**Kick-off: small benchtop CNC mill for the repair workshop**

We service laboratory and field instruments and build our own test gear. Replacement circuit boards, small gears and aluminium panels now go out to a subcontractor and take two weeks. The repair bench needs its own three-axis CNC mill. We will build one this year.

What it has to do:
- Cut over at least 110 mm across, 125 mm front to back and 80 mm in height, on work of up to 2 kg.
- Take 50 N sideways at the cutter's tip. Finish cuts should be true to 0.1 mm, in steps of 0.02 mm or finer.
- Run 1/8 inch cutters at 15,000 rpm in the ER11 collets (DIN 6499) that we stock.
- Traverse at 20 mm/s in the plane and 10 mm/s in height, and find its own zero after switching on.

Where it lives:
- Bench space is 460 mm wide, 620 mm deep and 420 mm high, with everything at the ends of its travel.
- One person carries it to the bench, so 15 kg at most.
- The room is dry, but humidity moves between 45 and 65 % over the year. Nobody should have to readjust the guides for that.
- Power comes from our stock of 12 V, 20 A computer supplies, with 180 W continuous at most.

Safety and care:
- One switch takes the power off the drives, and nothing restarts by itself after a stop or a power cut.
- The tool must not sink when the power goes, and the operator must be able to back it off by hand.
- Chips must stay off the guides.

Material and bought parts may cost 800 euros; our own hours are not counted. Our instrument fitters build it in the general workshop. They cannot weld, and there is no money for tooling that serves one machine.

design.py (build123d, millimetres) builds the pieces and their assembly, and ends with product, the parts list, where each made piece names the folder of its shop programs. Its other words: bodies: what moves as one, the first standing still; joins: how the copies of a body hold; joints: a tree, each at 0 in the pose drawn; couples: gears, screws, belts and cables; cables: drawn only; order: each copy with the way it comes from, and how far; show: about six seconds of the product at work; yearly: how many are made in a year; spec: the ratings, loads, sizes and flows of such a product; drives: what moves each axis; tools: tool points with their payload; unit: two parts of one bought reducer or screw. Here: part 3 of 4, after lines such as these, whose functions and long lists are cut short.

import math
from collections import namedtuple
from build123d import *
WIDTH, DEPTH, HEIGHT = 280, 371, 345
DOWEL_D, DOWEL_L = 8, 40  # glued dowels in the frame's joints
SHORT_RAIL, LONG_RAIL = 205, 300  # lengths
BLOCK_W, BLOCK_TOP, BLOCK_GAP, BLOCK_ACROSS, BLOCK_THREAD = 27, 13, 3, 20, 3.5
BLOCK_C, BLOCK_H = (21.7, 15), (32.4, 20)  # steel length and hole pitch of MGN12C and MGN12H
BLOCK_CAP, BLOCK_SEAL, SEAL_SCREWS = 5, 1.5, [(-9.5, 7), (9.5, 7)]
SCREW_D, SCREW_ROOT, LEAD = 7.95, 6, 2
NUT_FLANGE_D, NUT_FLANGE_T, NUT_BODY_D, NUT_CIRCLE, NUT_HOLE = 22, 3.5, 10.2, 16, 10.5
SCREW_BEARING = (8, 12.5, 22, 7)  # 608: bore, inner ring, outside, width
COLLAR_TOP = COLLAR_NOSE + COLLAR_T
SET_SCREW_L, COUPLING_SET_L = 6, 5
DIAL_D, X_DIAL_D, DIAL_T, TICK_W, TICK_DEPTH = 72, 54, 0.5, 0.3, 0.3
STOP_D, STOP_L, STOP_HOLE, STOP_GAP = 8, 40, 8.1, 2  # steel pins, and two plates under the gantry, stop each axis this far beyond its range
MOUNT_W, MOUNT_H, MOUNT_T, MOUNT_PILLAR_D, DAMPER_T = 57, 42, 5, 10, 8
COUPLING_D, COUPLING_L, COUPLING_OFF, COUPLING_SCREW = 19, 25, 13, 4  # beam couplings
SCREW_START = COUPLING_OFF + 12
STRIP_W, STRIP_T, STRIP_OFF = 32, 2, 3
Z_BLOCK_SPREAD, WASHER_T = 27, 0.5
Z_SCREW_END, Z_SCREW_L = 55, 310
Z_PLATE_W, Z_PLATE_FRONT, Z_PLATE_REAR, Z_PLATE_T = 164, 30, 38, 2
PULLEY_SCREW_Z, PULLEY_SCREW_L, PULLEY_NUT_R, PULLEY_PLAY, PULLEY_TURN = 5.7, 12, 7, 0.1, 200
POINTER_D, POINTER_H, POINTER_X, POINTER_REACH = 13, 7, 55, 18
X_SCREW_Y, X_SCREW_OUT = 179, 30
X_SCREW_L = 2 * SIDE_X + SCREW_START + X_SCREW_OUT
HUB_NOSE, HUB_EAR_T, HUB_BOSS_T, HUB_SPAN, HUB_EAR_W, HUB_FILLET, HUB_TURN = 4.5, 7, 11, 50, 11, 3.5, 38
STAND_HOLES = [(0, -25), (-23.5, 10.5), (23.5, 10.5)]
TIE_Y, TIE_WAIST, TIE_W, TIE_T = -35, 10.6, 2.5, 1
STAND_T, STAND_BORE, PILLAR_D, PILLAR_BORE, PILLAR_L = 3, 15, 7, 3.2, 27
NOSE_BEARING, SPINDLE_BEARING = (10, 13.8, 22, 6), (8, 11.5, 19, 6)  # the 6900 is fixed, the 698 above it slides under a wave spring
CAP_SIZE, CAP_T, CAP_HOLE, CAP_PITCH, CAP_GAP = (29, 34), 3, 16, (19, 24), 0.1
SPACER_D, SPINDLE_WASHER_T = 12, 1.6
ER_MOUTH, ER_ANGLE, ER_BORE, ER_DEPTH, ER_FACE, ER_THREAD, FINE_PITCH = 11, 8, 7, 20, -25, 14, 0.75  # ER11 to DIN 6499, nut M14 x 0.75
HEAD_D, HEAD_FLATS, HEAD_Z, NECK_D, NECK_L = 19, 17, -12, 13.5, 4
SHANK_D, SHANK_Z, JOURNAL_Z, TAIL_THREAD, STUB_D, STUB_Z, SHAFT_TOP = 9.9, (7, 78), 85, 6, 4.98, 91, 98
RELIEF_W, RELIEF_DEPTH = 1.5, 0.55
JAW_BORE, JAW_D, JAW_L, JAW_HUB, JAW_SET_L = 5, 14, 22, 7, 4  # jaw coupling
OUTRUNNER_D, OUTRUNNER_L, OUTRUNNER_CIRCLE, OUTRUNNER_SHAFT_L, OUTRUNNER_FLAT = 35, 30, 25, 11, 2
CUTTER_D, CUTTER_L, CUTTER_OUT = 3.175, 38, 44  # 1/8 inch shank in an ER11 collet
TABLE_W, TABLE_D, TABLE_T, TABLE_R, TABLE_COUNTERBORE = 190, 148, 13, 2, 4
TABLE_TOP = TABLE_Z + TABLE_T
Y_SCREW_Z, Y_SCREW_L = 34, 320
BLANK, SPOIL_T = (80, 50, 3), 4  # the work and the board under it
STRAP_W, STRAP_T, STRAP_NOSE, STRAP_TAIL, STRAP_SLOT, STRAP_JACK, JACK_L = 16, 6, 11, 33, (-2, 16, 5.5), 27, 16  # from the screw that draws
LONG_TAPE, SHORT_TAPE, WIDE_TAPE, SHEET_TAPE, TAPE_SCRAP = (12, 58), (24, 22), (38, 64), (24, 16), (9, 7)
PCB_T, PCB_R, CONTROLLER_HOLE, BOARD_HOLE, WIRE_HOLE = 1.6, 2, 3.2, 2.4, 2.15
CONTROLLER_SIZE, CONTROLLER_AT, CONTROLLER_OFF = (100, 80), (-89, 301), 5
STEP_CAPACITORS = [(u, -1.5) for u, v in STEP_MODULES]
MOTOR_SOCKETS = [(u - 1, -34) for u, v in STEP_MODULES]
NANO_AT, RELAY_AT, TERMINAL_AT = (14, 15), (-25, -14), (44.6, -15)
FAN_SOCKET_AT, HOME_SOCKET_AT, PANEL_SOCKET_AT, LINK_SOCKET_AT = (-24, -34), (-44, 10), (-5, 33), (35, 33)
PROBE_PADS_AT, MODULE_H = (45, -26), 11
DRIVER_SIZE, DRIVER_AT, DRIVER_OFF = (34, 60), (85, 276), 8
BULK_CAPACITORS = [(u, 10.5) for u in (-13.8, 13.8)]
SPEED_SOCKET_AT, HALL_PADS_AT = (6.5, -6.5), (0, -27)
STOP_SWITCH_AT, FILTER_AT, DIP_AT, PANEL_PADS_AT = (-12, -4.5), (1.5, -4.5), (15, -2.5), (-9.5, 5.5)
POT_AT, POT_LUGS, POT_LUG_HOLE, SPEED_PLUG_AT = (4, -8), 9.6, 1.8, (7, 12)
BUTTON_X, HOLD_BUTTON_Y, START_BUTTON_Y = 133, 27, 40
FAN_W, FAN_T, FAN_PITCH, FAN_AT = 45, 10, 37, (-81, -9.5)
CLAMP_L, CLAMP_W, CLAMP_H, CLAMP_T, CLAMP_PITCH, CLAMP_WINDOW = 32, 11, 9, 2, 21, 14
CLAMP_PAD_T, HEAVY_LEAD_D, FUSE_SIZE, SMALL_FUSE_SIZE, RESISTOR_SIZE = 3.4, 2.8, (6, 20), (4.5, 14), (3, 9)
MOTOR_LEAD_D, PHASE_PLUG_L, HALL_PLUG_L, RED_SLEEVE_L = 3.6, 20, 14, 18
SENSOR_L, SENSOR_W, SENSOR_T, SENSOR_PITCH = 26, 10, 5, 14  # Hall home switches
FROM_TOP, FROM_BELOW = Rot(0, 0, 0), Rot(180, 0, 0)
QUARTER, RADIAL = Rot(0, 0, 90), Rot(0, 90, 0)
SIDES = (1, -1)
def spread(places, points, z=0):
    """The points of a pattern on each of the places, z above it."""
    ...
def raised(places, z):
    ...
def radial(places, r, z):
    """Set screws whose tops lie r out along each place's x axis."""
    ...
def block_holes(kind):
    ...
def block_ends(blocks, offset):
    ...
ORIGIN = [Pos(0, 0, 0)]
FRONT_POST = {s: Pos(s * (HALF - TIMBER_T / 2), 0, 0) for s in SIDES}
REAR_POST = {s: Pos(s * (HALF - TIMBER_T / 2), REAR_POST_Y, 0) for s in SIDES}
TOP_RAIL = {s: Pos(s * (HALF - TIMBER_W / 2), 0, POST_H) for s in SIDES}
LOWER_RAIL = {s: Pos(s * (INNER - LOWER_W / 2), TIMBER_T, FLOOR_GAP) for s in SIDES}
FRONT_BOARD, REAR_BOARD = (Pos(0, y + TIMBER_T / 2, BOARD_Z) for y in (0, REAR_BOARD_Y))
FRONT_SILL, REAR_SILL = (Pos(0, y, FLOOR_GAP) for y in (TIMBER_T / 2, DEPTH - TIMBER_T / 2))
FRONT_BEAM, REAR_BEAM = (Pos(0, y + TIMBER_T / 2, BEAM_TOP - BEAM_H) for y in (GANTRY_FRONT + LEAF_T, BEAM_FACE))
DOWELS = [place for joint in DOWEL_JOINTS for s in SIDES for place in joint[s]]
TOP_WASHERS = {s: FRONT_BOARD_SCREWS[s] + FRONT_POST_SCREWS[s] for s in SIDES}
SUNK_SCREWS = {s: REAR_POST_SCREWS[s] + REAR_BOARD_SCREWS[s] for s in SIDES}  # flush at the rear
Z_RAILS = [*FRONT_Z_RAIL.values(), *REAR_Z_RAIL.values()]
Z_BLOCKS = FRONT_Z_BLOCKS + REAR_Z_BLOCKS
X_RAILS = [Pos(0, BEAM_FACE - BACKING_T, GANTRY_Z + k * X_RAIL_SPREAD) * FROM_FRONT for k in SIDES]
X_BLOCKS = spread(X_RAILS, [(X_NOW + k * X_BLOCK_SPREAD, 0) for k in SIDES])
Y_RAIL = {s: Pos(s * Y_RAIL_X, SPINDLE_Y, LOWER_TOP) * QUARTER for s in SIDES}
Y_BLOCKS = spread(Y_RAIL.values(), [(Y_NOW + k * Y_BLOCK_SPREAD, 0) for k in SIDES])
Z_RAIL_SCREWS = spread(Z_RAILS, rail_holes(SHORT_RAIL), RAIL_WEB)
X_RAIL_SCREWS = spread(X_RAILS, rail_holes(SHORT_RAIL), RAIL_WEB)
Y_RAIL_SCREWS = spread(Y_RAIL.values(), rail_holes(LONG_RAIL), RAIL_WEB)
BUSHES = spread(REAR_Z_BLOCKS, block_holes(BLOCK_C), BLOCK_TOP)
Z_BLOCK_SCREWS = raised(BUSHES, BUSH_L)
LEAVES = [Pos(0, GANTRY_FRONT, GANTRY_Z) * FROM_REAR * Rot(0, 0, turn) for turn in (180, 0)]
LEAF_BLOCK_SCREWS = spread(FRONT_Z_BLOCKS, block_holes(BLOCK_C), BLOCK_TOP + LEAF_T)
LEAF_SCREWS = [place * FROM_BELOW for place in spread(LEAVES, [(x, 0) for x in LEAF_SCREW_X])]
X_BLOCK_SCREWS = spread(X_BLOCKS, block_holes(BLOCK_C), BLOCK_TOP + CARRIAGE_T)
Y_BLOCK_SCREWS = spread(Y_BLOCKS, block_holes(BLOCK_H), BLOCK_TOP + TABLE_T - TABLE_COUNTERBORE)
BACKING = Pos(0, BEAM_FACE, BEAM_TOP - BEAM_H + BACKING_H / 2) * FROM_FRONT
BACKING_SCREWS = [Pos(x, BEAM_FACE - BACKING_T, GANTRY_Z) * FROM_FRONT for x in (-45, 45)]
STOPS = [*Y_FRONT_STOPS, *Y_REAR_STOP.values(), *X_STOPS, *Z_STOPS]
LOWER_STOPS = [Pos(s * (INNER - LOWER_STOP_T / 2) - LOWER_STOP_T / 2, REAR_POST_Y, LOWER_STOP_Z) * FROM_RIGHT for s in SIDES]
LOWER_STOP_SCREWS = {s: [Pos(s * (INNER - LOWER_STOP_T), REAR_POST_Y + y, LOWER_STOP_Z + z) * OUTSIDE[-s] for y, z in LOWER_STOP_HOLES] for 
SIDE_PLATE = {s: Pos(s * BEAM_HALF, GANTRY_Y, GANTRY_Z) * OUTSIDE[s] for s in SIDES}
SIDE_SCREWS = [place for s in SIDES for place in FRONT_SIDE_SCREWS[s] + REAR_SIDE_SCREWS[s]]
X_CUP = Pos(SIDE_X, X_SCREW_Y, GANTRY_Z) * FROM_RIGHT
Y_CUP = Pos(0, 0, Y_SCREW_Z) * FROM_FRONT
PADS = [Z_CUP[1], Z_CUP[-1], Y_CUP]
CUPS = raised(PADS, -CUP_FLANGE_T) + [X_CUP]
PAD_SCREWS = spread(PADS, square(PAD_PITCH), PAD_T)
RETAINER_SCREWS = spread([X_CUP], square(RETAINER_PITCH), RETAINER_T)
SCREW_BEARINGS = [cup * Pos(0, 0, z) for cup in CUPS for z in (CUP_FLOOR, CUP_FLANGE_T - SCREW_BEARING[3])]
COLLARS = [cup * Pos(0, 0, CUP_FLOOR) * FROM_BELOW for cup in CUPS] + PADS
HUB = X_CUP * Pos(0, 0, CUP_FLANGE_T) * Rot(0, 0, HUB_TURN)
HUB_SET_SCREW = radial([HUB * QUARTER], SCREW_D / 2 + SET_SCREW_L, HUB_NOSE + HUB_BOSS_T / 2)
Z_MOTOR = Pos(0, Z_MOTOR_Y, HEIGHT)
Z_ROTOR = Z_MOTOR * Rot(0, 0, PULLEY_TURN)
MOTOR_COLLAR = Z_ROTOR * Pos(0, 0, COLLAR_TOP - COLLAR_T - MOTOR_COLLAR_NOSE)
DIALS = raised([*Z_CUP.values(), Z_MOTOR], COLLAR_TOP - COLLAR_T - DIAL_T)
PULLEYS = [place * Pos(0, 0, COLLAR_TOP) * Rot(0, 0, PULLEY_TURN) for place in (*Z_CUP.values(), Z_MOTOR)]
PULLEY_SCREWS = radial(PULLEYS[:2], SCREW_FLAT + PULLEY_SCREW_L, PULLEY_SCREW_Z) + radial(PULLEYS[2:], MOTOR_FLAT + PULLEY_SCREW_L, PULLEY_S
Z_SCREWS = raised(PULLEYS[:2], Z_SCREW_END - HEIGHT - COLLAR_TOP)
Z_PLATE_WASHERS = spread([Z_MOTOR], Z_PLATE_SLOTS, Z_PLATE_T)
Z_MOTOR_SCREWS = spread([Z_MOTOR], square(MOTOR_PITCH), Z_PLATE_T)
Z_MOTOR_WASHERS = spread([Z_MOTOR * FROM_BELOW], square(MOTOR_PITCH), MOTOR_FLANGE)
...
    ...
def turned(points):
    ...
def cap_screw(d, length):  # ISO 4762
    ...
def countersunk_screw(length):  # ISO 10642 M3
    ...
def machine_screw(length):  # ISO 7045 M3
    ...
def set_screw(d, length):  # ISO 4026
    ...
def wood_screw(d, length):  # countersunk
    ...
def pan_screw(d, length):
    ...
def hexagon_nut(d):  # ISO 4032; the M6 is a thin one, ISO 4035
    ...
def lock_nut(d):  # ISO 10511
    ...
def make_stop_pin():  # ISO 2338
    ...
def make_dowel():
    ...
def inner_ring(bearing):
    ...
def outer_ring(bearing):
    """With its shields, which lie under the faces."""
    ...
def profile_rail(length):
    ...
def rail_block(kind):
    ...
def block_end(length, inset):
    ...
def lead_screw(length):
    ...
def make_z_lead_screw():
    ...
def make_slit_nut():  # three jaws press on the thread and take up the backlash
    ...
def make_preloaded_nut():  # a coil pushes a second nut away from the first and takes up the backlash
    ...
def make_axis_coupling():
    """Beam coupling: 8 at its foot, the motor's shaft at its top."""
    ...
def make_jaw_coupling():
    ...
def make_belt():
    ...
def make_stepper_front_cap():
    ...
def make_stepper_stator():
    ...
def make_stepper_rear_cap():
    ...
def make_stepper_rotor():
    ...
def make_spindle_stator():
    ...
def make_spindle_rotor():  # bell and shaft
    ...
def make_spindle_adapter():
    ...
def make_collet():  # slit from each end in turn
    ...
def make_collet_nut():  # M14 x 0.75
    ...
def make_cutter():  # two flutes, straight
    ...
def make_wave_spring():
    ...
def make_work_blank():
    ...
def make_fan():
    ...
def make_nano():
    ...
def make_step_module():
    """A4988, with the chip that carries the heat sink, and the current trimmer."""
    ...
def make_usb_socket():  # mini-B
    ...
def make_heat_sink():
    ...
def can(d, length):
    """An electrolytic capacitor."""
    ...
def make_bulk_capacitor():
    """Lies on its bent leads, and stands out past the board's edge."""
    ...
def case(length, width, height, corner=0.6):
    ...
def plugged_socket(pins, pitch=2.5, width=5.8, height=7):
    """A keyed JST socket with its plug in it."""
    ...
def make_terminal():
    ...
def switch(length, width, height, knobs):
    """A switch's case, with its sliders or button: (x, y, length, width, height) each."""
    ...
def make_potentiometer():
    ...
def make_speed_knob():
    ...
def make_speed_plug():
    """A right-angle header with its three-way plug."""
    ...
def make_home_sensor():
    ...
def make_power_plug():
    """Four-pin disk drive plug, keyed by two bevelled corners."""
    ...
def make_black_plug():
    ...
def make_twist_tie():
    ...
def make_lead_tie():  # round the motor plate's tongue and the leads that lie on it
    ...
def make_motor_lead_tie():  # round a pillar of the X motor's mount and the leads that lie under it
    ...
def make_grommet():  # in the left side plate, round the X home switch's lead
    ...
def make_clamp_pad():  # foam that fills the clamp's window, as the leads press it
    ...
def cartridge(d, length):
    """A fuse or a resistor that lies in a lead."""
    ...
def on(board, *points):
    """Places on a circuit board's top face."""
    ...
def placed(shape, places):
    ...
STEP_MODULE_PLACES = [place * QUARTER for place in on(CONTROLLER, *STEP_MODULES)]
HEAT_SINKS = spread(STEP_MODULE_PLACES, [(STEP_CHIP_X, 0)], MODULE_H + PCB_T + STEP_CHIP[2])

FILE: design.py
BULK_PLACES = [place * Rot(0, 0, turn) for place, turn in zip(on(DRIVER, *BULK_CAPACITORS), (180, 0))]
PULLEY_NUTS = radial(PULLEYS, PULLEY_NUT_R, PULLEY_SCREW_Z)

if __name__ == "__main__":
    cap, seal = block_end(BLOCK_CAP, 0.3), block_end(BLOCK_SEAL, 0.8)
    short_rail, short_block, rail_screw = profile_rail(SHORT_RAIL), rail_block(BLOCK_C), pan_screw(2.9, 19)
    assembly = Compound(children=[
        FRONT_POST[1] * make_front_right_post(),  # Front right post-1
        FRONT_POST[-1] * make_front_left_post(),  # Front left post-1
        REAR_POST[1] * make_rear_right_post(),  # Rear right post-1
        REAR_POST[-1] * make_rear_left_post(),  # Rear left post-1
        FRONT_BOARD * make_front_board(),  # Front board-1
        REAR_BOARD * make_rear_board(),  # Rear board-1
        TOP_RAIL[1] * make_right_top_timber(),  # Right top timber-1
        TOP_RAIL[-1] * make_left_top_timber(),  # Left top timber-1
        LOWER_RAIL[1] * make_right_lower_timber(),  # Right lower timber-1
        LOWER_RAIL[-1] * make_left_lower_timber(),  # Left lower timber-1
        FRONT_SILL * make_front_sill(),  # Front sill-1
        REAR_SILL * make_rear_sill(),  # Rear sill-1
        *placed(make_dowel(), DOWELS),  # Dowel
        *placed(ring(5.3, 10, 1), both(TOP_WASHERS)),  # Frame washer
        *placed(pan_screw(4.2, 70), raised(both(TOP_WASHERS), 1)),  # Frame screw
        *placed(wood_screw(4, 70), both(SUNK_SCREWS)),  # Sunk frame screw

        *placed(make_rail_strip(), raised(Z_RAILS, -STRIP_T)),  # Rail strip
        *placed(short_rail, Z_RAILS),  # Z rail
        *placed(rail_screw, Z_RAIL_SCREWS),  # Z rail screw
        *placed(short_block, Z_BLOCKS),  # Z block
        *placed(cap, block_ends(Z_BLOCKS, BLOCK_C[0] / 2)),  # Z end cap
        *placed(seal, block_ends(Z_BLOCKS, BLOCK_C[0] / 2 + BLOCK_CAP)),  # Z wiper
        *placed(cap_screw(3, 30), Z_BLOCK_SCREWS),  # Z block screw
        *placed(make_beam_bush(), BUSHES),  # Beam bush
        *placed(make_guide_leaf(), LEAVES),  # Guide leaf
        *placed(machine_screw(4), LEAF_BLOCK_SCREWS),  # Leaf block screw
        *placed(rail_screw, LEAF_SCREWS),  # Leaf screw
        *placed(short_rail, X_RAILS),  # X rail
        *placed(rail_screw, X_RAIL_SCREWS),  # X rail screw
        *placed(short_block, X_BLOCKS),  # X block
        *placed(cap, block_ends(X_BLOCKS, BLOCK_C[0] / 2)),  # X end cap
        *placed(seal, block_ends(X_BLOCKS, BLOCK_C[0] / 2 + BLOCK_CAP)),  # X wiper
        *placed(cap_screw(3, 12), X_BLOCK_SCREWS),  # X block screw
        *placed(profile_rail(LONG_RAIL), Y_RAIL.values()),  # Y rail
        *placed(rail_screw, Y_RAIL_SCREWS),  # Y rail screw
        *placed(rail_block(BLOCK_H), Y_BLOCKS),  # Y block
        *placed(cap, block_ends(Y_BLOCKS, BLOCK_H[0] / 2)),  # Y end cap
        *placed(seal, block_ends(Y_BLOCKS, BLOCK_H[0] / 2 + BLOCK_CAP)),  # Y wiper
        *placed(cap_screw(3, 12), Y_BLOCK_SCREWS),  # Y block screw
        *placed(make_stop_pin(), [stop.place * Pos(0, 0, stop.out - STOP_L) for stop in STOPS]),  # Stop pin
        *placed(make_lower_stop(), LOWER_STOPS),  # Lower stop
        *placed(pan_screw(4.2, 32), both(LOWER_STOP_SCREWS)),  # Lower stop screw

        FRONT_BEAM * make_front_beam(),  # Front beam-1
        REAR_BEAM * make_rear_beam(),  # Rear beam-1
        BACKING * make_rail_backing(),  # Rail backing-1
        *placed(wood_screw(3, 16), BACKING_SCREWS),  # Backing screw
        SIDE_PLATE[1] * make_right_side_plate(),  # Right side plate-1
        SIDE_PLATE[-1] * make_left_side_plate(),  # Left side plate-1
        *placed(wood_screw(3, 25), SIDE_SCREWS),  # Side plate screw

        *placed(make_bearing_cup(), CUPS),  # Bearing cup
        *placed(outer_ring(SCREW_BEARING), SCREW_BEARINGS),  # Screw bearing outer ring
        *placed(inner_ring(SCREW_BEARING), SCREW_BEARINGS),  # Screw bearing inner ring
        *placed(make_bearing_pad(), PADS),  # Bearing pad
        *placed(wood_screw(3, 16), PAD_SCREWS),  # Pad screw
        X_CUP * make_x_retainer(),  # X retainer-1
        *placed(countersunk_screw(8), RETAINER_SCREWS),  # Retainer screw
        *placed(make_screw_collar(), COLLARS),  # Screw collar
        MOTOR_COLLAR * make_motor_collar(),  # Motor collar-1
        HUB * make_hand_hub(),  # Hand hub-1
        *placed(set_screw(4, SET_SCREW_L), COLLAR_SCREWS),  # Collar set screw
        *placed(make_z_lead_screw(), Z_SCREWS),  # Z lead screw
        *placed(make_slit_nut(), Z_NUTS),  # Z nut
        *placed(cap_screw(3, 6), Z_NUT_SCREWS),  # Z nut screw
        *placed(make_z_nut_plate(), NUT_PLATES),  # Z nut plate
        *placed(wood_screw(3, 25), NUT_PLATE_SCREWS),  # Nut plate screw
        Y_CUP * Pos(0, 0, SCREW_START - Y_SCREW_L) * lead_screw(Y_SCREW_L),  # Y lead screw-1
        Y_NUT * make_preloaded_nut(),  # Y nut-1
        *placed(cap_screw(3, 25), Y_NUT_SCREWS),  # Y nut screw
        X_CUP * Pos(0, 0, X_SCREW_OUT - X_SCREW_L) * lead_screw(X_SCREW_L),  # X lead screw-1
        X_NUT * make_preloaded_nut(),  # X nut-1
        *placed(cap_screw(3, 30), X_NUT_SCREWS),  # X nut screw

        *placed(make_stepper_front_cap(), MOTORS),  # Stepper front cap
        *placed(make_stepper_stator(), MOTORS),  # Stepper stator

        *placed(make_stepper_rear_cap(), MOTORS),  # Stepper rear cap
        *placed(make_stepper_rotor(), MOTORS[:2] + [Z_ROTOR]),  # Stepper rotor
        *placed(make_motor_mount(), MOUNTS),  # Motor mount
        *placed(make_motor_spacer(), raised(MOUNTS, MOUNT_H)),  # Motor spacer
        *placed(cap_screw(4, 100), Y_MOTOR_BOLTS),  # Y motor bolt
        *placed(cap_screw(4, 65), X_MOTOR_BOLTS),  # X motor bolt
        *placed(ring(4.3, 9, 0.8), MOTOR_WASHERS),  # Motor washer
        *placed(lock_nut(4), raised(MOTOR_WASHERS, 0.8)),  # Motor nut
        *placed(make_axis_coupling(), COUPLINGS),  # Axis coupling
        *placed(set_screw(4, COUPLING_SET_L), COUPLING_SCREWS),  # Coupling set screw

        Z_MOTOR * make_z_motor_plate(),  # Z motor plate-1
        *placed(countersunk_screw(14), Z_MOTOR_SCREWS),  # Z motor screw
        *placed(ring(3.2, 7, WASHER_T), Z_MOTOR_WASHERS),  # Z motor washer
        *placed(lock_nut(3), raised(Z_MOTOR_WASHERS, WASHER_T)),  # Z motor nut
        *placed(ring(4.3, 9, 0.8), Z_PLATE_WASHERS),  # Motor plate washer
        *placed(pan_screw(3.5, 19), raised(Z_PLATE_WASHERS, 0.8)),  # Motor plate screw
        *placed(make_screw_pulley(), PULLEYS[:2]),  # Screw pulley
        PULLEYS[2] * make_motor_pulley(),  # Motor pulley-1
        *placed(hexagon_nut(3), PULLEY_NUTS),  # Pulley nut
        *placed(set_screw(3, PULLEY_SCREW_L), PULLEY_SCREWS),  # Pulley set screw
        Pos(0, 0, HEIGHT + COLLAR_TOP + PULLEY_SCREW_Z) * make_belt(),  # Belt-1
        *placed(make_z_dial(), DIALS[::2]),  # Z dial
        HUB * Pos(0, 0, HUB_NOSE - DIAL_T) * make_x_dial(),  # X dial-1
        Z_MOTOR * Pos(POINTER_X, 0, Z_PLATE_T) * make_dial_pointer(),  # Dial pointer-1

        TABLE * make_table(),  # Table-1
        NUT_BLOCK * make_nut_block(),  # Nut block-1
        *placed(cap_screw(4, 16), NUT_BLOCK_SCREWS),  # Nut block screw
        TABLE * Pos(0, 0, TABLE_T) * make_spoilboard(),  # Spoilboard-1
        TABLE * Pos(0, 0, TABLE_T + SPOIL_T) * make_work_blank(),  # Work blank-1
        *placed(make_strap_clamp(), STRAPS),  # Strap clamp
        *placed(set_screw(5, JACK_L), JACK_SCREWS),  # Jack screw
        *placed(ring(5.3, 10, 1), raised(STRAPS, STRAP_T)),  # Work washer
        *placed(cap_screw(5, 25), raised(STRAPS, STRAP_T + 1)),  # Work screw

        CARRIAGE * make_carriage(),  # Carriage-1
        CHUCK * outer_ring(NOSE_BEARING),  # Nose bearing outer ring-1
        CHUCK * inner_ring(NOSE_BEARING),  # Nose bearing inner ring-1
        UPPER_BEARING * outer_ring(SPINDLE_BEARING),  # Spindle bearing outer ring-1
        UPPER_BEARING * inner_ring(SPINDLE_BEARING),  # Spindle bearing inner ring-1
        *placed(make_bearing_cap(), BEARING_CAPS),  # Bearing cap
        *placed(countersunk_screw(8), CAP_SCREWS),  # Bearing cap screw
        CHUCK * Pos(0, 0, NOSE_BEARING[3]) * make_spindle_spacer(),  # Spindle spacer-1
        CHUCK * make_spindle_shaft(),  # Spindle shaft-1
        CHUCK * make_collet(),  # Collet-1
        CHUCK * make_collet_nut(),  # Collet nut-1
        CHUCK * Pos(0, 0, -CUTTER_OUT) * make_cutter(),  # End mill-1
        SPINDLE_WASHER * make_wave_spring(),  # Wave spring-1
        SPINDLE_WASHER * ring(6.4, 12, SPINDLE_WASHER_T),  # Spindle washer-1
        SPINDLE_WASHER * Pos(0, 0, SPINDLE_WASHER_T) * hexagon_nut(TAIL_THREAD),  # Spindle nut-1
        SPINDLE_COUPLING * make_jaw_coupling(),  # Spindle coupling-1
        *placed(set_screw(3, JAW_SET_L), SPINDLE_SET_SCREWS),  # Spindle set screw
        *placed(make_motor_pillar(), PILLARS),  # Motor pillar
        STAND * make_spindle_motor_plate(),  # Spindle motor plate-1
        BEARING_CAPS[1] * Pos(0, 0, CAP_T) * make_coupling_guard(),  # Coupling guard-1
        STAND * Pos(0, TIE_Y, 0) * make_lead_tie(),  # Lead tie-1
        *placed(ring(3.2, 7, WASHER_T), spread([STAND], STAND_HOLES, STAND_T)),  # Pillar washer
        *placed(cap_screw(3, 40), spread([STAND], STAND_HOLES, STAND_T + WASHER_T)),  # Pillar screw
        *placed(countersunk_screw(8), OUTRUNNER_SCREWS),  # Spindle motor screw
        OUTRUNNER * make_spindle_stator(),  # Spindle stator-1
        OUTRUNNER * make_spindle_rotor(),  # Spindle rotor-1
        OUTRUNNER * Pos(0, 0, OUTRUNNER_L) * make_spindle_adapter(),  # Spindle adapter-1

        CONTROLLER * make_controller_board(),  # Controller board-1
        *placed(make_board_spacer(), CONTROLLER_FEET + SPEED_BOARD_FEET),  # Board spacer
        *placed(rail_screw, raised(CONTROLLER_FEET, CONTROLLER_OFF + PCB_T)),  # Controller screw
        *placed(make_nano(), on(CONTROLLER, NANO_AT)),  # Arduino Nano
        on(CONTROLLER, NANO_AT)[0] * Pos(18.5, 0, MODULE_H + PCB_T) * make_usb_socket(),  # USB socket-1
        *placed(make_step_module(), STEP_MODULE_PLACES),  # Stepper driver module
        *placed(make_heat_sink(), HEAT_SINKS),  # Heat sink
        *placed(can(6.3, 11), on(CONTROLLER, *STEP_CAPACITORS)),  # Motor rail capacitor
        *placed(case(15.5, 19, 15.5), on(CONTROLLER, RELAY_AT)),  # Stop relay
        *placed(make_terminal(), on(CONTROLLER, TERMINAL_AT)),  # Supply terminal
        *placed(plugged_socket(4), on(CONTROLLER, *MOTOR_SOCKETS)),  # Motor socket
        *placed(plugged_socket(2), on(CONTROLLER, FAN_SOCKET_AT)),  # Fan socket
        *placed(plugged_socket(3), on(CONTROLLER, LINK_SOCKET_AT)),  # Link socket
        *placed(plugged_socket(5), [on(CONTROLLER, HOME_SOCKET_AT)[0] * QUARTER]),  # Home socket
        *placed(plugged_socket(7), on(CONTROLLER, PANEL_SOCKET_AT)),  # Panel socket
        FAN * make_fan(),  # Fan-1
        *placed(pan_screw(2.9, 25), raised(FAN_FEET, FAN_T)),  # Fan screw
        DRIVER * make_spindle_driver_board(),  # Spindle driver board-1
        *placed(make_driver_spacer(), DRIVER_FEET[:2]),  # Upper driver spacer
        *placed(make_driver_spacer(), DRIVER_FEET[2:]),  # Lower driver spacer
        *placed(pan_screw(2.2, 22), raised(DRIVER_FEET, DRIVER_OFF + PCB_T)),  # Driver screw
        *placed(make_bulk_capacitor(), BULK_PLACES),  # Bulk capacitor
        *placed(plugged_socket(5, 1.25, 3.2, 4.7), [on(DRIVER, SPEED_SOCKET_AT)[0] * QUARTER]),  # Speed socket
        SWITCH_BOARD * make_switch_board(),  # Switch board-1
        *placed(make_low_spacer(), SWITCH_BOARD_FEET),  # Low spacer
        *placed(switch(11.6, 5.5, 6.5, [(-2, 0, 3, 3, 3)]), on(SWITCH_BOARD, STOP_SWITCH_AT)),  # Stop switch
        *placed(can(5, 9), on(SWITCH_BOARD, FILTER_AT)),  # Filter capacitor
        *placed(switch(6.7, 9.8, 5.5, [(k * 1.27, 1.2, 1.5, 2, 1.2) for k in SIDES]), on(SWITCH_BOARD, DIP_AT)),  # DIP switch
        SPEED_BOARD * make_speed_board(),  # Speed board-1
        *placed(pan_screw(2.2, 16), SMALL_BOARD_SCREWS),  # Small board screw
        *placed(make_potentiometer(), on(SPEED_BOARD, POT_AT)),  # Potentiometer
        *placed(make_speed_knob(), raised(on(SPEED_BOARD, POT_AT), 8)),  # Speed knob
        *placed(make_speed_plug(), on(SPEED_BOARD, SPEED_PLUG_AT)),  # Speed plug
        Pos(BUTTON_X, HOLD_BUTTON_Y, HEIGHT) * switch(7, 7, 4, [(0, 0, 3, 3, 2)]),  # Hold button-1
        Pos(BUTTON_X, START_BUTTON_Y, HEIGHT) * switch(7, 7, 4, [(0, 0, 3, 3, 2)]),  # Start button-1
        *placed(make_home_sensor(), SENSORS),  # Home switch
        *placed(rail_screw, raised(SENSOR_FEET, SENSOR_T)),  # Home switch screw
        *placed(turned([(0, 0), (3, 0), (3, 3), (0, 3)]), MAGNETS),  # Home magnet
        *placed(make_cable_clamp(), CLAMPS),  # Cable clamp
        *placed(make_clamp_pad(), raised(CLAMPS, CLAMP_H - CLAMP_T)),  # Clamp pad
        FUSE * cartridge(*FUSE_SIZE),  # Spindle fuse-1
        SMALL_FUSE * cartridge(*SMALL_FUSE_SIZE),  # Controller fuse-1
        RESISTOR * cartridge(*RESISTOR_SIZE),  # Bleed resistor-1
        PHASE_PLUG * case(14, 5.5, PHASE_PLUG_L, 1.5),  # Phase plug-1
        HALL_PLUG * case(10, 5, HALL_PLUG_L),  # Hall plug-1
        MOTOR_TIE * make_motor_lead_tie(),  # Motor lead tie-1
        PLATE_WAY * make_grommet(),  # Grommet-1
        *placed(ring(1.5, 2.8, RED_SLEEVE_L), RED_SLEEVES),  # Red sleeve
        SUPPLY_SLEEVE * ring(HEAVY_LEAD_D + 0.1, 4.2, 14),  # Supply sleeve-1
        *placed(pan_screw(2.9, 25), raised(CLAMP_FEET, CLAMP_H)),  # Clamp screw
        *placed(make_power_plug(), WHITE_PLUGS),  # Power plug
        BLACK_PLUG * make_black_plug(),  # Spindle power plug-1
        SPLICE * case(12, 20, 8, 3),  # Supply splice-1
        *placed(case(11, 5, LEAD_PLUG_L), LEAD_PLUGS),  # Motor lead plug
        PROBE_PLUG * case(8, 5, 20, 1.5),  # Probe plug-1
        *placed(ring(SPEED_LEAD_D + 0.1, 1.8, 11), SLEEVES),  # Lead sleeve
        WIRE_TIE * make_twist_tie(),  # Twist tie-1

        FRONT_APRON * make_front_apron(),  # Front apron-1
        REAR_APRON * make_rear_apron(),  # Rear apron-1
        CURTAIN * make_chip_curtain(),  # Chip curtain-1
        RIGHT_CURTAIN * make_right_chip_curtain(),  # Right chip curtain-1
        *placed(sheet(*LONG_TAPE), LONG_TAPES),  # Long tape
        *placed(sheet(*SHORT_TAPE), SHORT_TAPES),  # Short tape
        *placed(sheet(*WIDE_TAPE), WIDE_TAPES),  # Wide tape
        *placed(sheet(*SHEET_TAPE), SHEET_TAPES),  # Sheet tape
        *placed(sheet(*TAPE_SCRAP), TAPE_SCRAPS),  # Tape scrap
    ])


# ---- The product
UP, DOWN, FRONT, REAR, RIGHT, LEFT = (0, 0, 1), (0, 0, -1), (0, -1, 0), (0, 1, 0), (1, 0, 0), (-1, 0, 0)


def copies(name, first=1, last=None):
    return [f"{name}-{k}" for k in range(first, (last or first) + 1)]


def put(names, way=None, travel=30):
    """A step of the assembly; way is a direction, or a place whose z axis gives it."""
    step = {"put": [names] if isinstance(names, str) else names}
    if way is not None:
        step.update({"from": tuple(way.z_axis.direction) if isinstance(way, Location) else way, "travel": travel})
    return step


def built(name, steps, way, travel):
    """A group that is built on the bench and then put in."""
    return [{"group": name, "steps": steps}, put("@" + name, way, travel)]


def made(name, material, finish, **more):
    return {name: {"folder": name.lower().replace(" ", "_"), "material": material, "finish": finish, **more}}


def bought(what, *names, **more):
    return {name: {"bought": what, **more} for name in names}


def tapped(places, d, depth):
    return [{"male": False, "d": d, "pitch": PITCHES[d], "from": tuple(place.position), "to": tuple((place * Pos(0, 0, -depth)).position)} for place in places]


def guide(axis, size, length, kind, grams):
    what = f"{size} profile rail, {length} long, with blocks"
    return {**bought(what, f"{axis} rail", finish="steel", material="steel"),
            **bought(what, f"{axis} block", finish="steel", material="steel", grams=grams, threads=tapped(spread(ORIGIN, block_holes(kind), BLOCK_TOP), 3, BLOCK_THREAD + 0.5)),
            **bought(what, f"{axis} end cap", finish="#2c7a4b plastic", material="acetal (POM)"), **bought(what, f"{axis} wiper", finish="#c8382a plastic", material="TPU")}


def blocks(axis, first, last):
    return copies(f"{axis} block", first, last) + copies(f"{axis} end cap", 2 * first - 1, 2 * last) + copies(f"{axis} wiper", 2 * first - 1, 2 * last)


def bearing(name, k):
    return [f"{name} bearing outer ring-{k}", f"{name} bearing inner ring-{k}"]


def stepper(k):
    return [f"Stepper {part}-{k}" for part in ("front cap", "stator", "rear cap", "rotor")]


def collar_on(k, way, travel):
    return [put(f"Screw collar-{k}", way, travel), put(f"Collar set screw-{k}", COLLAR_SCREWS[k - 1], 10)]


def screw_unit(k, lead_screw_copy):
    """A lead screw with its inner collar and its cup of two bearings."""
    cup = CUPS[k - 1]
    pair = [put(f"Bearing cup-{k}"), put(bearing("Screw", 2 * k - 1), cup * FROM_BELOW), put(bearing("Screw", 2 * k), cup)]
    return [put(lead_screw_copy), *collar_on(k, cup, 70), *built(f"cup {k}", pair, cup, 70)]


def turning_with(k, *more):
    return copies("Screw bearing inner ring", 2 * k - 1, 2 * k) + [f"Screw collar-{k}", f"Collar set screw-{k}", *more]


def motor_on(k, bolts):
    """Coupling, mount and stepper of the Y or the X axis."""
    mount, far = MOUNTS[k - 1], MOUNTS[k - 1] * FROM_BELOW
    return [put(f"Axis coupling-{k}", mount), put(f"Coupling set screw-{2 * k - 1}", COUPLING_SCREWS[2 * k - 2], 10), put(f"Motor mount-{k}", mount, 60), put(f"Motor spacer-{k}", mount),
            put(stepper(k), mount), put(copies(bolts, 1, 4), mount, 110), put(copies("Motor washer", 4 * k - 3, 4 * k), far, 12), put(copies("Motor nut", 4 * k - 3, 4 * k), far, 12),
            put(f"Coupling set screw-{2 * k}", COUPLING_SCREWS[2 * k - 1], 40)]


def post_unit(name, k):
    rail = Z_RAILS[k - 1]
    steps = [put(name + "-1"), put(f"Rail strip-{k}", rail), put(f"Z rail-{k}", rail), put(copies("Z rail screw", 8 * k - 7, 8 * k), rail)]
    inside = LEFT if k % 2 else RIGHT
    return steps + ([put(f"Lower stop-{k - 2}", inside), put(copies("Lower stop screw", 2 * k - 5, 2 * k - 4), inside, 40)] if k > 2 else [])


def leaf_on(k):
    steps = [put(f"Guide leaf-{k}"), put(blocks("Z", k, k), FRONT), put(copies("Leaf block screw", 4 * k - 3, 4 * k), REAR)]
    return [*built(f"leaf {k}", steps, FRONT, 30), put(copies("Leaf screw", 2 * k - 1, 2 * k), FRONT)]


def strap_on(k):
    return [*built(f"strap {k}", [put(f"Strap clamp-{k}"), put(f"Jack screw-{k}", UP, 20)], UP, 20), put(f"Work washer-{k}", UP, 10), put(f"Work screw-{k}", UP, 30)]


def pulley_on(k, name):
    return [*built(f"pulley {k}", [put(name), put(f"Pulley nut-{k}", DOWN, 15)], UP, 30), put(f"Pulley set screw-{k}", PULLEY_SCREWS[k - 1], 25)]


def clamp_on(k):
    clamp = CLAMPS[k - 1]
    return [*built(f"clamp {k}", [put(f"Cable clamp-{k}"), put(f"Clamp pad-{k}", clamp * FROM_BELOW)], clamp, 30), put(copies("Clamp screw", 2 * k - 1, 2 * k), clamp)]


def over(board, point, height=0):
    """A point above a circuit board."""
    return tuple((board * Pos(*point, PCB_T + height)).position)


def wires(d, colours, points, across=(0, 0, 0)):
    """Wires side by side along one way. A point is on the frame, unless a body's name stands before it; a list of points gives each wire its own."""
    cables = []
    for i, colour in enumerate(colours):
        stations = [point[i] if isinstance(point, list) else point for point in points]
        way = [Vector(station[-3:]) + Vector(across) * d * (0 if isinstance(point, list) else i - (len(colours) - 1) / 2) for station, point in zip(stations, points)]
        runs = [Vector(), *[(end - start).normalized() for start, end in zip(way, way[1:])], Vector()]
        through = [[station[0] if isinstance(station[0], str) else "frame", tuple(p), tuple((before + after).normalized())] for station, p, before, after in zip(stations, way, runs, runs[1:])]
        cables.append({"d": d, "finish": colour + " plastic", "through": through})
    return cables


ALUMINIUM, TEAL, BLUE = "aluminium 6061-T6", "#6fae9f plastic", "#3463b8 plastic"
WOODEN = ["Front right post", "Front left post", "Rear right post", "Rear left post", "Front board", "Rear board", "Right top timber", "Left top timber",
          "Right lower timber", "Left lower timber", "Front sill", "Rear sill", "Front beam", "Rear beam"]
STEPPER = "NEMA 23 stepper motor 57 x 56, 1.8 degrees, 1.26 N m at 2.8 A, run at 1.5 A"
SPINDLE_MOTOR = "brushless outrunner motor 35 x 30, 1400 rpm/V, 12 V 150 W, with Hall sensors and adapter"
NANO = "Arduino Nano with mini-USB socket, on socket strips"
ER11 = "ER11 collet, 1/8 inch, with its nut"
X_LEAD_SCREW, Y_LEAD_SCREW = (f"lead screw Tr8x2, {length} long, with anti-backlash nut" for length in (X_SCREW_L, Y_SCREW_L))
Z_LEAD_SCREW = f"lead screw Tr8x2, {Z_SCREW_L} long, with a flat on one end and a slit acetal anti-backlash nut"
COUPLING_THREADS = tapped([Pos(COUPLING_D / 2, 0, z) * RADIAL for z in (COUPLING_SCREW, COUPLING_L - COUPLING_SCREW)], 4, COUPLING_D / 2 - 2)
NUT_THREADS = tapped(spread(ORIGIN, NUT_PAIR, NUT_FLANGE_T), 3, NUT_FLANGE_T)
JAW_THREADS = tapped([Pos(JAW_D / 2, 0, z) * RADIAL for z in JAW_SCREW_Z], 3, JAW_D / 2 - OUTRUNNER_FLAT)
SHAFT_THREADS = [{"male": True, "d": d, "pitch": FINE_PITCH, "from": (0, 0, start), "to": (0, 0, end)} for d, start, end in ((ER_THREAD, HEAD_Z - RELIEF_W, ER_FACE), (TAIL_THREAD, JOURNAL_Z + RELIEF_W, STUB_Z))]
TURN_PER_MM = -360 / LEAD
TIP = tuple((CHUCK * Pos(0, 0, -CUTTER_OUT)).position)
PLUNGE = TABLE_TOP + SPOIL_T + BLANK[2] + 0.1 - TIP[2]

PIECES = {
    **{key: value for name in WOODEN for key, value in made(name, "pine", "pine").items()},
    **{key: value for name in ("Right side plate", "Left side plate", "Rail strip", "Rail backing", "Spindle motor plate", "Table", "Nut block", "Carriage", "Hand hub",
                               "Bearing cup", "Bearing cap", "Motor pillar", "Beam bush", "Strap clamp") for key, value in made(name, ALUMINIUM, "aluminium").items()},
    **made("Z motor plate", "galvanised steel DX51D", "zinc steel"),
    **made("Screw collar", "free-cutting steel 11SMnPb30", "blackened steel"), **made("Motor collar", "free-cutting steel 11SMnPb30", "blackened steel"),
    **made("Spindle shaft", "alloy steel 42CrMo4", "steel", threads=SHAFT_THREADS), **made("Spindle spacer", "free-cutting steel 11SMnPb30", "steel"),
    **made("Z nut plate", "mild steel S235", "blackened steel"), **made("Lower stop", "mild steel S235", "blackened steel"),
    **made("Guide leaf", "stainless spring steel 301", "stainless steel"), **made("Spoilboard", "MDF", "MDF"),
    **made("Screw pulley", "PETG", TEAL), **made("Motor pulley", "PETG", "#7fb2b4 plastic"), **made("Bearing pad", "PETG", TEAL), **made("Motor mount", "PETG", TEAL),
    **made("X retainer", "PETG", "#7fb0d4 plastic"), **made("Motor spacer", "PETG", BLUE), **made("Dial pointer", "PETG", "#3f8fb5 plastic"), **made("Cable clamp", "PETG", "#6a3520 plastic"),
    **made("Upper driver spacer", "PETG", "#8fd0b4 plastic", folder="driver_spacer"), **made("Lower driver spacer", "PETG", "#e8621c plastic", folder="driver_spacer"),
    **made("Board spacer", "PETG", "black plastic"), **made("Low spacer", "PETG", "black plastic"), **made("Coupling guard", "PETG", "black plastic"),
    **made("Z dial", "card", "white card"), **made("X dial", "card", "white card"),
    **made("Front apron", "card", "white card", flexible=True), **made("Rear apron", "card", "white card", flexible=True), **made("Chip curtain", "PET", "#cfccc0 plastic", flexible=True), **made("Right chip curtain", "PET", "#cfccc0 plastic", flexible=True),
    **made("Controller board", "FR4", "#1f5a3c plastic"), **made("Spindle driver board", "FR4", "#17403a plastic"), **made("Switch board", "FR4", "#c9a05a plastic"), **made("Speed board", "FR4", "#b07a44 plastic"),

    **bought(f"beech dowel {DOWEL_D} x {DOWEL_L}", "Dowel", finish="beech", material="beech"),
    **bought(f"ISO2338 {STOP_D}x{STOP_L}", "Stop pin"), **bought("ISO7089 M3", "Z motor washer", "Pillar washer"), **bought("ISO7089 M6", "Spindle washer"), **bought("ISO4035 M6x0.75", "Spindle nut"),
    **bought("ISO7089 M5", "Frame washer", "Work washer"), **bought("ISO7089 M4", "Motor washer"), **bought("ISO7089 M4", "Motor plate washer", finish="blackened steel"),
    **bought("TAPPING 4.2x70", "Frame screw"), **bought("TAPPING 4.2x32", "Lower stop screw"), **bought("TAPPING 3.5x19", "Motor plate screw", finish="blackened steel"),
    **bought("TAPPING 2.9x19", "Z rail screw", "X rail screw", "Y rail screw", "Controller screw", "Home switch screw", "Leaf screw"), **bought("TAPPING 2.9x25", "Fan screw", "Clamp screw"),
    **bought("TAPPING 2.2x16", "Small board screw"), **bought("TAPPING 2.2x22", "Driver screw", finish="blackened steel"),
    **bought("WOOD 3x16", "Backing screw", "Pad screw"), **bought("WOOD 3x25", "Side plate screw", "Nut plate screw"), **bought("WOOD 4x70", "Sunk frame screw"),
    **bought("ISO4762 M3x25", "Y nut screw"), **bought("ISO4762 M3x30", "X nut screw", "Z block screw"), **bought("ISO4762 M3x12", "X block screw", "Y block screw"), **bought("ISO4762 M3x6", "Z nut screw", finish="blackened steel"),
    **bought("ISO4762 M3x40", "Pillar screw"), **bought("ISO7045 M3x4", "Leaf block screw"), **bought("ISO10642 M3x14", "Z motor screw"), **bought("ISO4762 M4x16", "Nut block screw"),
    **bought("ISO4762 M4x65", "X motor bolt"), **bought("ISO4762 M4x100", "Y motor bolt"), **bought("ISO4762 M5x25", "Work screw"), **bought(f"ISO4026 M5x{JACK_L}", "Jack screw"), **bought(f"ISO4026 M3x{JAW_SET_L}", "Spindle set screw"),
    **bought("ISO10642 M3x8", "Retainer screw", "Spindle motor screw", "Bearing cap screw"), **bought("ISO4026 M4x6", "Collar set screw"), **bought("ISO4026 M4x5", "Coupling set screw"), **bought("ISO4026 M3x12", "Pulley set screw"),
    **bought("ISO4032 M3", "Pulley nut"), **bought("ISO10511 M4", "Motor nut"), **bought("ISO10511 M3", "Z motor nut"), **bought("MAGNET 6x3", "Home magnet"),
    **bought("BEARING 608", "Screw bearing outer ring", "Screw bearing inner ring"), **bought("BEARING 698", "Spindle bearing outer ring", "Spindle bearing inner ring"),
    **bought("BEARING 6900", "Nose bearing outer ring", "Nose bearing inner ring"),
    **guide("Z", "MGN12C", SHORT_RAIL, BLOCK_C, 30), **guide("X", "MGN12C", SHORT_RAIL, BLOCK_C, 30), **guide("Y", "MGN12H", LONG_RAIL, BLOCK_H, 50),
    **bought(Z_LEAD_SCREW, "Z lead screw", finish="stainless steel", material="stainless steel 304"), **bought(Z_LEAD_SCREW, "Z nut", finish="black plastic", material="acetal (POM)"),
    **bought(Y_LEAD_SCREW, "Y lead screw", finish="stainless steel", material="stainless steel 304"), **bought(Y_LEAD_SCREW, "Y nut", finish="brass", material="brass C360", threads=NUT_THREADS),
    **bought(X_LEAD_SCREW, "X lead screw", finish="stainless steel", material="stainless steel 304"), **bought(X_LEAD_SCREW, "X nut", finish="brass", material="brass C360", threads=NUT_THREADS),
    **bought(STEPPER, "Stepper front cap", "Stepper rear cap", finish="aluminium", material="aluminium A380", grams=55),
    **bought(STEPPER, "Stepper stator", finish="black paint", material="steel", grams=370), **bought(STEPPER, "Stepper rotor", finish="steel", material="steel", grams=220),
    **bought("beam coupling 19 x 25, bores 8 and 6.35", "Axis coupling", finish="aluminium", material=ALUMINIUM, threads=COUPLING_THREADS),
    **bought("jaw coupling 14 x 22, bores 5 and 5, 0.7 N m, 27,000 rpm", "Spindle coupling", finish="aluminium", material=ALUMINIUM, threads=JAW_THREADS),
    **bought("toothed belt GT2, 2 mm pitch, 6 wide, 788 long", "Belt", finish="black rubber", material="rubber CR"),
    **bought(SPINDLE_MOTOR, "Spindle stator", finish="black paint", material="steel", grams=45, threads=tapped(spread([FROM_BELOW], OUTRUNNER_HOLES), 3, 6)),
    **bought(SPINDLE_MOTOR, "Spindle rotor", finish="black paint", material="steel", grams=40), **bought(SPINDLE_MOTOR, "Spindle adapter", finish="aluminium", material=ALUMINIUM),
    **bought(ER11, "Collet", finish="steel", material="spring steel"), **bought(ER11, "Collet nut", finish="blackened steel", material="steel", threads=[{"male": False, "d": ER_THREAD, "pitch": FINE_PITCH, "from": (0, 0, -16), "to": (0, 0, -26)}]),
    **bought("HSS end mill 3.175 x 38, two flutes", "End mill", finish="steel", material="tool steel O1"),
    **bought("wave spring for a 19 bore, 18.8 x 14.3, free height 3, 53 N at 1.6", "Wave spring", finish="blackened steel", material="spring steel", grams=0.4),
    **bought("aluminium blank 80 x 50 x 3", "Work blank", finish="aluminium", material=ALUMINIUM, prop=True),
    **bought(NANO, "Arduino Nano", finish="#1c2c50 plastic", material="FR4", grams=8), **bought(NANO, "USB socket", finish="zinc steel", material="steel"),
    **bought("A4988 stepper driver module 35 V 2 A on socket strips", "Stepper driver module", finish="#b8322a plastic", material="FR4", grams=3),
    **bought("adhesive heat sink 9 x 9 x 5", "Heat sink", finish="aluminium", material=ALUMINIUM),
    **bought("capacitor 100 uF 35 V, 6.3 x 11", "Motor rail capacitor", finish="black plastic", grams=0.6), **bought("capacitor 470 uF 25 V, 8 x 14", "Bulk capacitor", finish="#9a96a0 plastic", grams=1.6),
    **bought("capacitor 10 uF 25 V, 5 x 9", "Filter capacitor", finish="#23409a plastic", grams=0.4),
    **bought("relay SRD-12VDC-SL-C, 10 A", "Stop relay", finish="#2a62b0 plastic", grams=10), **bought("screw terminal, 2 ways at 5 mm, 16 A", "Supply terminal", finish="#2f8a78 plastic", grams=2),

    **{f"{name} socket": {"bought": f"JST XH socket with plug, {ways} ways, 3 A", "finish": "white plastic", "material": "PA6"} for name, ways in (("Motor", 4), ("Fan", 2), ("Link", 3), ("Home", 5), ("Panel", 7))},
    **bought("PicoBlade socket with plug, 5 ways, 1 A", "Speed socket", finish="white plastic", material="PA6"),
    **bought("fan 45 x 45 x 10, 12 V 1 W", "Fan", finish="black plastic", material="PBT-GF30", grams=17),
    **bought("slide switch SPDT 30 V 0.5 A", "Stop switch", finish="black plastic", grams=1), **bought("DIP switch, 2 ways", "DIP switch", finish="#d8381e plastic", grams=0.6),
    **bought("potentiometer 9 mm 10k, with push-on knob", "Potentiometer", finish="zinc steel", grams=4), **bought("potentiometer 9 mm 10k, with push-on knob", "Speed knob", finish="black plastic", grams=1),
    **bought("pin header with plug, 3 ways at 2.54 mm", "Speed plug", finish="black plastic", grams=1),
    **bought("tactile button 7 x 7, 12 V 50 mA", "Hold button", finish="#b02a2a plastic", grams=0.4), **bought("tactile button 7 x 7, 12 V 50 mA", "Start button", finish="#2f8a4a plastic", grams=0.4),
    **bought("Hall home switch 5 V, open collector, trips at 10 mT", "Home switch", finish="black plastic", grams=2),
    **bought("four-pin disk drive connector, 12 V DC 11 A", "Power plug", finish="white plastic", material="PA6"), **bought("four-pin ATX connector, 12 V DC 16 A", "Spindle power plug", finish="black plastic", material="PA6"),
    **bought("pair of crimp splices 6 mm2, 30 A, in heat-shrink", "Supply splice", finish="#20243c plastic", grams=4),
    **bought("fuse 15 A 32 V, 5 x 20 with pigtails, in heat-shrink", "Spindle fuse", finish="#3a5ab8 plastic", grams=1.5), **bought("heat-shrink sleeve 4.8", "Supply sleeve", finish="#3a5ab8 plastic", material="PVC"),
    **bought("fuse 7 A 125 V, axial, in heat-shrink", "Controller fuse", finish="black plastic", grams=0.6), **bought("resistor 1k 0.5 W, axial", "Bleed resistor", finish="#c08a50 plastic", grams=0.3),
    **bought("MR30 in-line plug and socket, 3 ways, 15 A", "Phase plug", finish="black plastic", material="PA6"), **bought("in-line plug and socket, 4 ways at 2 mm, 2 A", "Hall plug", finish="black plastic", material="PA6"),
    **bought("adhesive EPDM foam strip, 7 thick", "Clamp pad", finish="black rubber", material="foam"), **bought("cable tie 2.5 x 100", "Lead tie", "Motor lead tie", finish="black plastic", material="PA6"),
    **bought("JST SM in-line plug and socket, 4 ways, 3 A", "Motor lead plug", finish="white plastic", material="PA6"), **bought("in-line plug, 2 ways, 5 V", "Probe plug", finish="#2c50b4 plastic", material="PA6"),
    **bought("heat-shrink sleeve 1.6", "Lead sleeve", finish="white plastic", material="PVC"), **bought("heat-shrink sleeve 2.4", "Red sleeve", finish="#c8381c plastic", material="PVC"),
    **bought("twist tie", "Twist tie", finish="#6cc08c plastic", material="PVC"), **bought("rubber grommet, bore 2, for a 5 hole in a 3 panel", "Grommet", finish="black rubber", material="rubber CR"),
    **bought("masking tape", "Long tape", "Short tape", "Wide tape", "Sheet tape", "Tape scrap", finish="#2c50b4 paint", material="card"),
}

BODIES = {
    "frame": ["Front right post-1"],
    "table": ["Table-1", "Nut block-1", "Y nut-1", "Spoilboard-1", "Work blank-1", "Front apron-1", "Rear apron-1", "Sheet tape-3", "Home magnet-1", *blocks("Y", 1, 4), *copies("Y block screw", 1, 16),
              *copies("Nut block screw", 1, 2), *copies("Y nut screw", 1, 2), *copies("Strap clamp", 1, 2), *copies("Jack screw", 1, 2), *copies("Work washer", 1, 2), *copies("Work screw", 1, 2)],
    "gantry": ["Front beam-1", "Rear beam-1", "Rail backing-1", "Right side plate-1", "Left side plate-1", "Bearing cup-4", "X retainer-1", "Motor mount-2", "Motor spacer-2", "Motor lead tie-1", "Grommet-1",
               "Home switch-3", "Home magnet-2", *stepper(2)[:3], *blocks("Z", 1, 6), *copies("Z block screw", 1, 16), *copies("Beam bush", 1, 16), *copies("X rail", 1, 2), *copies("X rail screw", 1, 16),
               *copies("Guide leaf", 1, 2), *copies("Leaf block screw", 1, 8), *copies("Leaf screw", 1, 4), *copies("Backing screw", 1, 2),
               *copies("Side plate screw", 1, 20), *copies("Screw bearing outer ring", 7, 8), *copies("Retainer screw", 1, 4), *copies("X motor bolt", 1, 4),
               *copies("Z nut", 1, 2), *copies("Z nut screw", 1, 8), *copies("Z nut plate", 1, 2), *copies("Nut plate screw", 1, 8),
               *copies("Motor washer", 5, 8), *copies("Motor nut", 5, 8), *copies("Home switch screw", 5, 6), *copies("Stop pin", 5, 8)],
    "carriage": ["Carriage-1", "X nut-1", "Coupling guard-1", "Lead tie-1", "Spindle motor plate-1", "Spindle stator-1", "Home magnet-3", *blocks("X", 1, 4), *copies("X block screw", 1, 16),
                 "Nose bearing outer ring-1", "Spindle bearing outer ring-1", "Wave spring-1", *copies("Bearing cap", 1, 2), *copies("Bearing cap screw", 1, 8),
                 *copies("X nut screw", 1, 2), *copies("Motor pillar", 1, 3), *copies("Pillar washer", 1, 3), *copies("Pillar screw", 1, 3), *copies("Spindle motor screw", 1, 4)],
    "spindle": ["Spindle shaft-1", "Collet-1", "Collet nut-1", "End mill-1", "Nose bearing inner ring-1", "Spindle spacer-1", "Spindle bearing inner ring-1", "Spindle washer-1", "Spindle nut-1",
                "Spindle coupling-1", "Spindle rotor-1", "Spindle adapter-1", *copies("Spindle set screw", 1, 2)],
    "y screw": turning_with(3, "Y lead screw-1", "Screw collar-7", "Collar set screw-7", "Axis coupling-1", "Stepper rotor-1", *copies("Coupling set screw", 1, 2)),
    "x screw": turning_with(4, "X lead screw-1", "Hand hub-1", "X dial-1", "Collar set screw-9", "Axis coupling-2", "Stepper rotor-2", *copies("Coupling set screw", 3, 4)),
    "right z screw": turning_with(1, "Z lead screw-1", "Screw collar-5", "Collar set screw-5", "Z dial-1", "Screw pulley-1", "Pulley nut-1", "Pulley set screw-1"),
    "left z screw": turning_with(2, "Z lead screw-2", "Screw collar-6", "Collar set screw-6", "Screw pulley-2", "Pulley nut-2", "Pulley set screw-2"),
    "z motor": ["Stepper rotor-3", "Motor collar-1", "Collar set screw-8", "Z dial-2", "Motor pulley-1", "Pulley nut-3", "Pulley set screw-3"],
}

DOWELLED = [("Rear sill", "{} lower timber"), ("Front sill", "Front {} post"), ("{} lower timber", "Front {} post"), ("{} lower timber", "Rear {} post"), ("Front board", "Front {} post"), ("Rear board", "Rear {} post")]
ON_CONTROLLER = ["Arduino Nano-1", "Stop relay-1", "Supply terminal-1", "Fan socket-1", "Link socket-1", "Home socket-1", "Panel socket-1", *copies("Stepper driver module", 1, 3), *copies("Motor rail capacitor", 1, 3), *copies("Motor socket", 1, 3)]
ON_DRIVER = ["Speed socket-1", *copies("Bulk capacitor", 1, 2)]
ON_SWITCH_BOARD, ON_SPEED_BOARD = ["Stop switch-1", "Filter capacitor-1", "DIP switch-1"], ["Potentiometer-1", "Speed plug-1"]
# All machine screws, set screws and nuts but the work's and the collet's go in with medium threadlocker. Bushes, cups, stop pins and magnets are bonded with epoxy, buttons, pointer and splice with hot glue.
JOINS = [
    *[[f"Dowel-{4 * k + 2 * i + j}", name.format(side).capitalize() + "-1", "glue"] for k, pair in enumerate(DOWELLED) for i, side in enumerate(("right", "left")) for j in (1, 2) for name in pair],
    *[[part, board + "-1", "solder"] for board, parts in (("Controller board", ON_CONTROLLER), ("Spindle driver board", ON_DRIVER), ("Switch board", ON_SWITCH_BOARD), ("Speed board", ON_SPEED_BOARD)) for part in parts],
    *[[f"Heat sink-{k}", f"Stepper driver module-{k}", "glue"] for k in (1, 2, 3)],
    ["USB socket-1", "Arduino Nano-1", "solder"], ["Lead tie-1", "Spindle motor plate-1", "tie"], ["Motor lead tie-1", "Motor mount-2", "tie"],
    *[[bush, "Rear beam-1", "glue"] for bush in copies("Beam bush", 1, 16)],
    *[[f"Bearing cup-{k}", timber + "-1", "glue"] for k, timber in enumerate(("Right top timber", "Left top timber", "Front sill"), 1)],
    *[[f"Clamp pad-{k}", f"Cable clamp-{k}", "glue"] for k in range(1, len(CLAMPS) + 1)],
    ["End mill-1", "Collet-1", "clamp"],  # the nut draws the slit collet into the spindle's taper
    *[[f"Stop pin-{k}", timber + "-1", "glue"] for k, timber in enumerate(["Front sill"] * 2 + ["Right lower timber", "Left lower timber"] + ["Rear beam"] * 4, 1)],
    *[[a, b, "glue"] for a, b in (("Z dial-1", "Screw collar-5"), ("Z dial-2", "Motor collar-1"), ("X dial-1", "Hand hub-1"), ("Dial pointer-1", "Z motor plate-1"),
                                  ("Home magnet-1", "Nut block-1"), ("Home magnet-2", "Front beam-1"), ("Home magnet-3", "Carriage-1"), ("Hold button-1", "Right top timber-1"), ("Start button-1", "Right top timber-1"),
                                  ("Supply splice-1", "Front right post-1"), ("Sheet tape-3", "Rear apron-1"), ("Sheet tape-1", "Chip curtain-1"), ("Sheet tape-2", "Chip curtain-1"), ("Sheet tape-4", "Right chip curtain-1"), ("Sheet tape-5", "Right chip curtain-1"),
                                  ("Long tape-1", "Front right post-1"), ("Wide tape-1", "Front right post-1"), ("Short tape-1", "Front right post-1"), ("Tape scrap-6", "Rear board-1"))],
    # Spoilboard, aprons and curtains are only taped on, and peel off
    *[[a, b, "glue"] for a, b in (("Spoilboard-1", "Table-1"), ("Front apron-1", "Table-1"), ("Rear apron-1", "Table-1"), ("Chip curtain-1", "Front left post-1"), ("Chip curtain-1", "Rear left post-1"),
                                  ("Right chip curtain-1", "Front right post-1"), ("Right chip curtain-1", "Rear right post-1"))],
    *[[tape, "Rear right post-1", "glue"] for tape in ("Long tape-2", "Short tape-2", "Short tape-3", *copies("Tape scrap", 1, 5))],
]

CARRIAGE_STEPS = [
    put("Carriage-1"), put(bearing("Nose", 1), DOWN), put("Bearing cap-1", DOWN), put(copies("Bearing cap screw", 1, 4), DOWN), put("Spindle shaft-1", DOWN, 110), put(["Collet-1", "Collet nut-1"], DOWN),
    put("Spindle spacer-1", UP, 100), put(bearing("Spindle", 1), UP), put("Spindle washer-1", UP), put("Spindle nut-1", UP), put("Wave spring-1", UP), put("Bearing cap-2", UP), put(copies("Bearing cap screw", 5, 8), UP),
    put("Spindle coupling-1", UP), put("Spindle set screw-1", RIGHT, 10), put(copies("Motor pillar", 1, 3), UP), put("Coupling guard-1", UP),
    *built("spindle motor", [put("Spindle motor plate-1"), put(["Spindle stator-1", "Spindle rotor-1", "Spindle adapter-1"], UP), put(copies("Spindle motor screw", 1, 4), DOWN)], UP, 30),
    put(copies("Pillar washer", 1, 3), UP, 70), put(copies("Pillar screw", 1, 3), UP, 70), put("Spindle set screw-2", RIGHT, 10), put("Home magnet-3", REAR),
]
GANTRY_STEPS = [  # the blocks are screwed on, and hold the bushes, while the epoxy sets
    put("Rear beam-1"), put(copies("Beam bush", 1, 16), REAR), put(blocks("Z", 3, 6), REAR), put(copies("Z block screw", 1, 16), FRONT, 50), put("Rail backing-1", FRONT), put(copies("Backing screw", 1, 2), FRONT),
    put(copies("Stop pin", 5, 6), FRONT), put(copies("Stop pin", 7, 8), UP, 40), put("Home switch-3", FRONT), put(copies("Home switch screw", 5, 6), FRONT),
    put(copies("X rail", 1, 2), FRONT), put(copies("X rail screw", 1, 16), FRONT), put(blocks("X", 1, 4), LEFT, 190),
    put(copies("Z nut plate", 1, 2), UP), put(copies("Nut plate screw", 1, 8), UP), put(copies("Z nut", 1, 2), UP), put(copies("Z nut screw", 1, 8), UP),
    *built("carriage", CARRIAGE_STEPS, FRONT, 40), put(copies("X block screw", 1, 16), FRONT, 60), put("X nut-1", LEFT), put(copies("X nut screw", 1, 2), RIGHT, 40),
    *built("front beam", [put("Front beam-1"), *leaf_on(1), *leaf_on(2), put("Home magnet-2", UP)], FRONT, 30),  # the leaves' screws are drawn tight once the gantry is on its rails
    put("Right side plate-1", RIGHT), put(copies("Side plate screw", 1, 10), RIGHT), put("Left side plate-1", LEFT), put(copies("Side plate screw", 11, 20), LEFT), put("Grommet-1", LEFT),
    *built("x screw", screw_unit(4, "X lead screw-1"), RIGHT, 320), put("X retainer-1", RIGHT, 40), put(copies("Retainer screw", 1, 4), RIGHT), put("X dial-1", RIGHT, 40), put("Hand hub-1", RIGHT, 40),
    put("Collar set screw-9", HUB_SET_SCREW[0], 10), *motor_on(2, "X motor bolt"),
]
TABLE_STEPS = [put("Nut block-1"), put("Y nut-1", FRONT), put(copies("Y nut screw", 1, 2), REAR), put("Home magnet-1", LEFT), put("Table-1", UP), put(copies("Nut block screw", 1, 2), UP)]
ORDER = [  # each lead screw is turned into its nut, not pushed
    put("Rear sill-1"), put(copies("Dowel", 1, 2), RIGHT), put(copies("Dowel", 3, 4), LEFT),
    put("Right lower timber-1", RIGHT), *built("left lower timber", [put("Left lower timber-1"), put("Home switch-1", RIGHT), put(copies("Home switch screw", 1, 2), RIGHT)], LEFT, 30),
    *built("front sill", [put("Front sill-1"), put(copies("Stop pin", 1, 2), REAR, 40)], FRONT, 30),
    put(copies("Y rail", 1, 2), UP), put(copies("Y rail screw", 1, 24), UP), put(blocks("Y", 1, 4), REAR, 250), put(copies("Stop pin", 3, 4), UP, 40),
    put([f"Dowel-{k + j}" for k in (5, 9, 13) for j in (0, 1)], RIGHT), put([f"Dowel-{k + j}" for k in (7, 11, 15) for j in (0, 1)], LEFT),
    *[step for k, name in enumerate(WOODEN[:4], 1) for step in built(name.lower(), post_unit(name, k), RIGHT if k % 2 else LEFT, 30)],
    put(copies("Dowel", 17, 20), FRONT), put("Front board-1", FRONT), put(copies("Dowel", 21, 24), REAR), put("Rear board-1", REAR, 40),
    *built("table", TABLE_STEPS, UP, 60), put(copies("Y block screw", 1, 16), UP),
    *built("y screw", screw_unit(3, "Y lead screw-1"), FRONT, 310), put("Bearing pad-3", FRONT, 40), put(copies("Pad screw", 9, 12), FRONT), *collar_on(7, FRONT, 40), *motor_on(1, "Y motor bolt"),
    *built("gantry", GANTRY_STEPS, UP, 200),
    put("Right top timber-1", UP), *built("left top timber", [put("Left top timber-1"), put("Home switch-2", DOWN), put(copies("Home switch screw", 3, 4), DOWN), *clamp_on(4)], UP, 30),
    put(copies("Frame washer", 1, 6), UP), put(copies("Frame screw", 1, 6) + copies("Sunk frame screw", 1, 6), UP, 80), put("Phase plug-1", UP, 40), put("Hall plug-1", UP),
    *built("right z screw", screw_unit(1, "Z lead screw-1"), UP, 310), *built("left z screw", screw_unit(2, "Z lead screw-2"), UP, 310),
    put(copies("Bearing pad", 1, 2), UP), put(copies("Pad screw", 1, 8), UP), put("Z dial-1", UP), *collar_on(5, UP, 30), *collar_on(6, UP, 30),
    *built("z motor", [put("Z motor plate-1"), put(stepper(3), DOWN), put(copies("Z motor screw", 1, 4), UP), put(copies("Z motor washer", 1, 4), DOWN, 60), put(copies("Z motor nut", 1, 4), DOWN, 60)], UP, 70),
    put(copies("Motor plate washer", 1, 4), UP), put(copies("Motor plate screw", 1, 4), UP),
    put("Z dial-2", UP), put("Motor collar-1", UP), put("Collar set screw-8", COLLAR_SCREWS[7], 10), *pulley_on(1, "Screw pulley-1"), *pulley_on(2, "Screw pulley-2"), *pulley_on(3, "Motor pulley-1"),
    {"put": ["Belt-1"], "in_place": "wound"}, put("Dial pointer-1", UP),  # the endless belt is laid on with the motor plate slid back
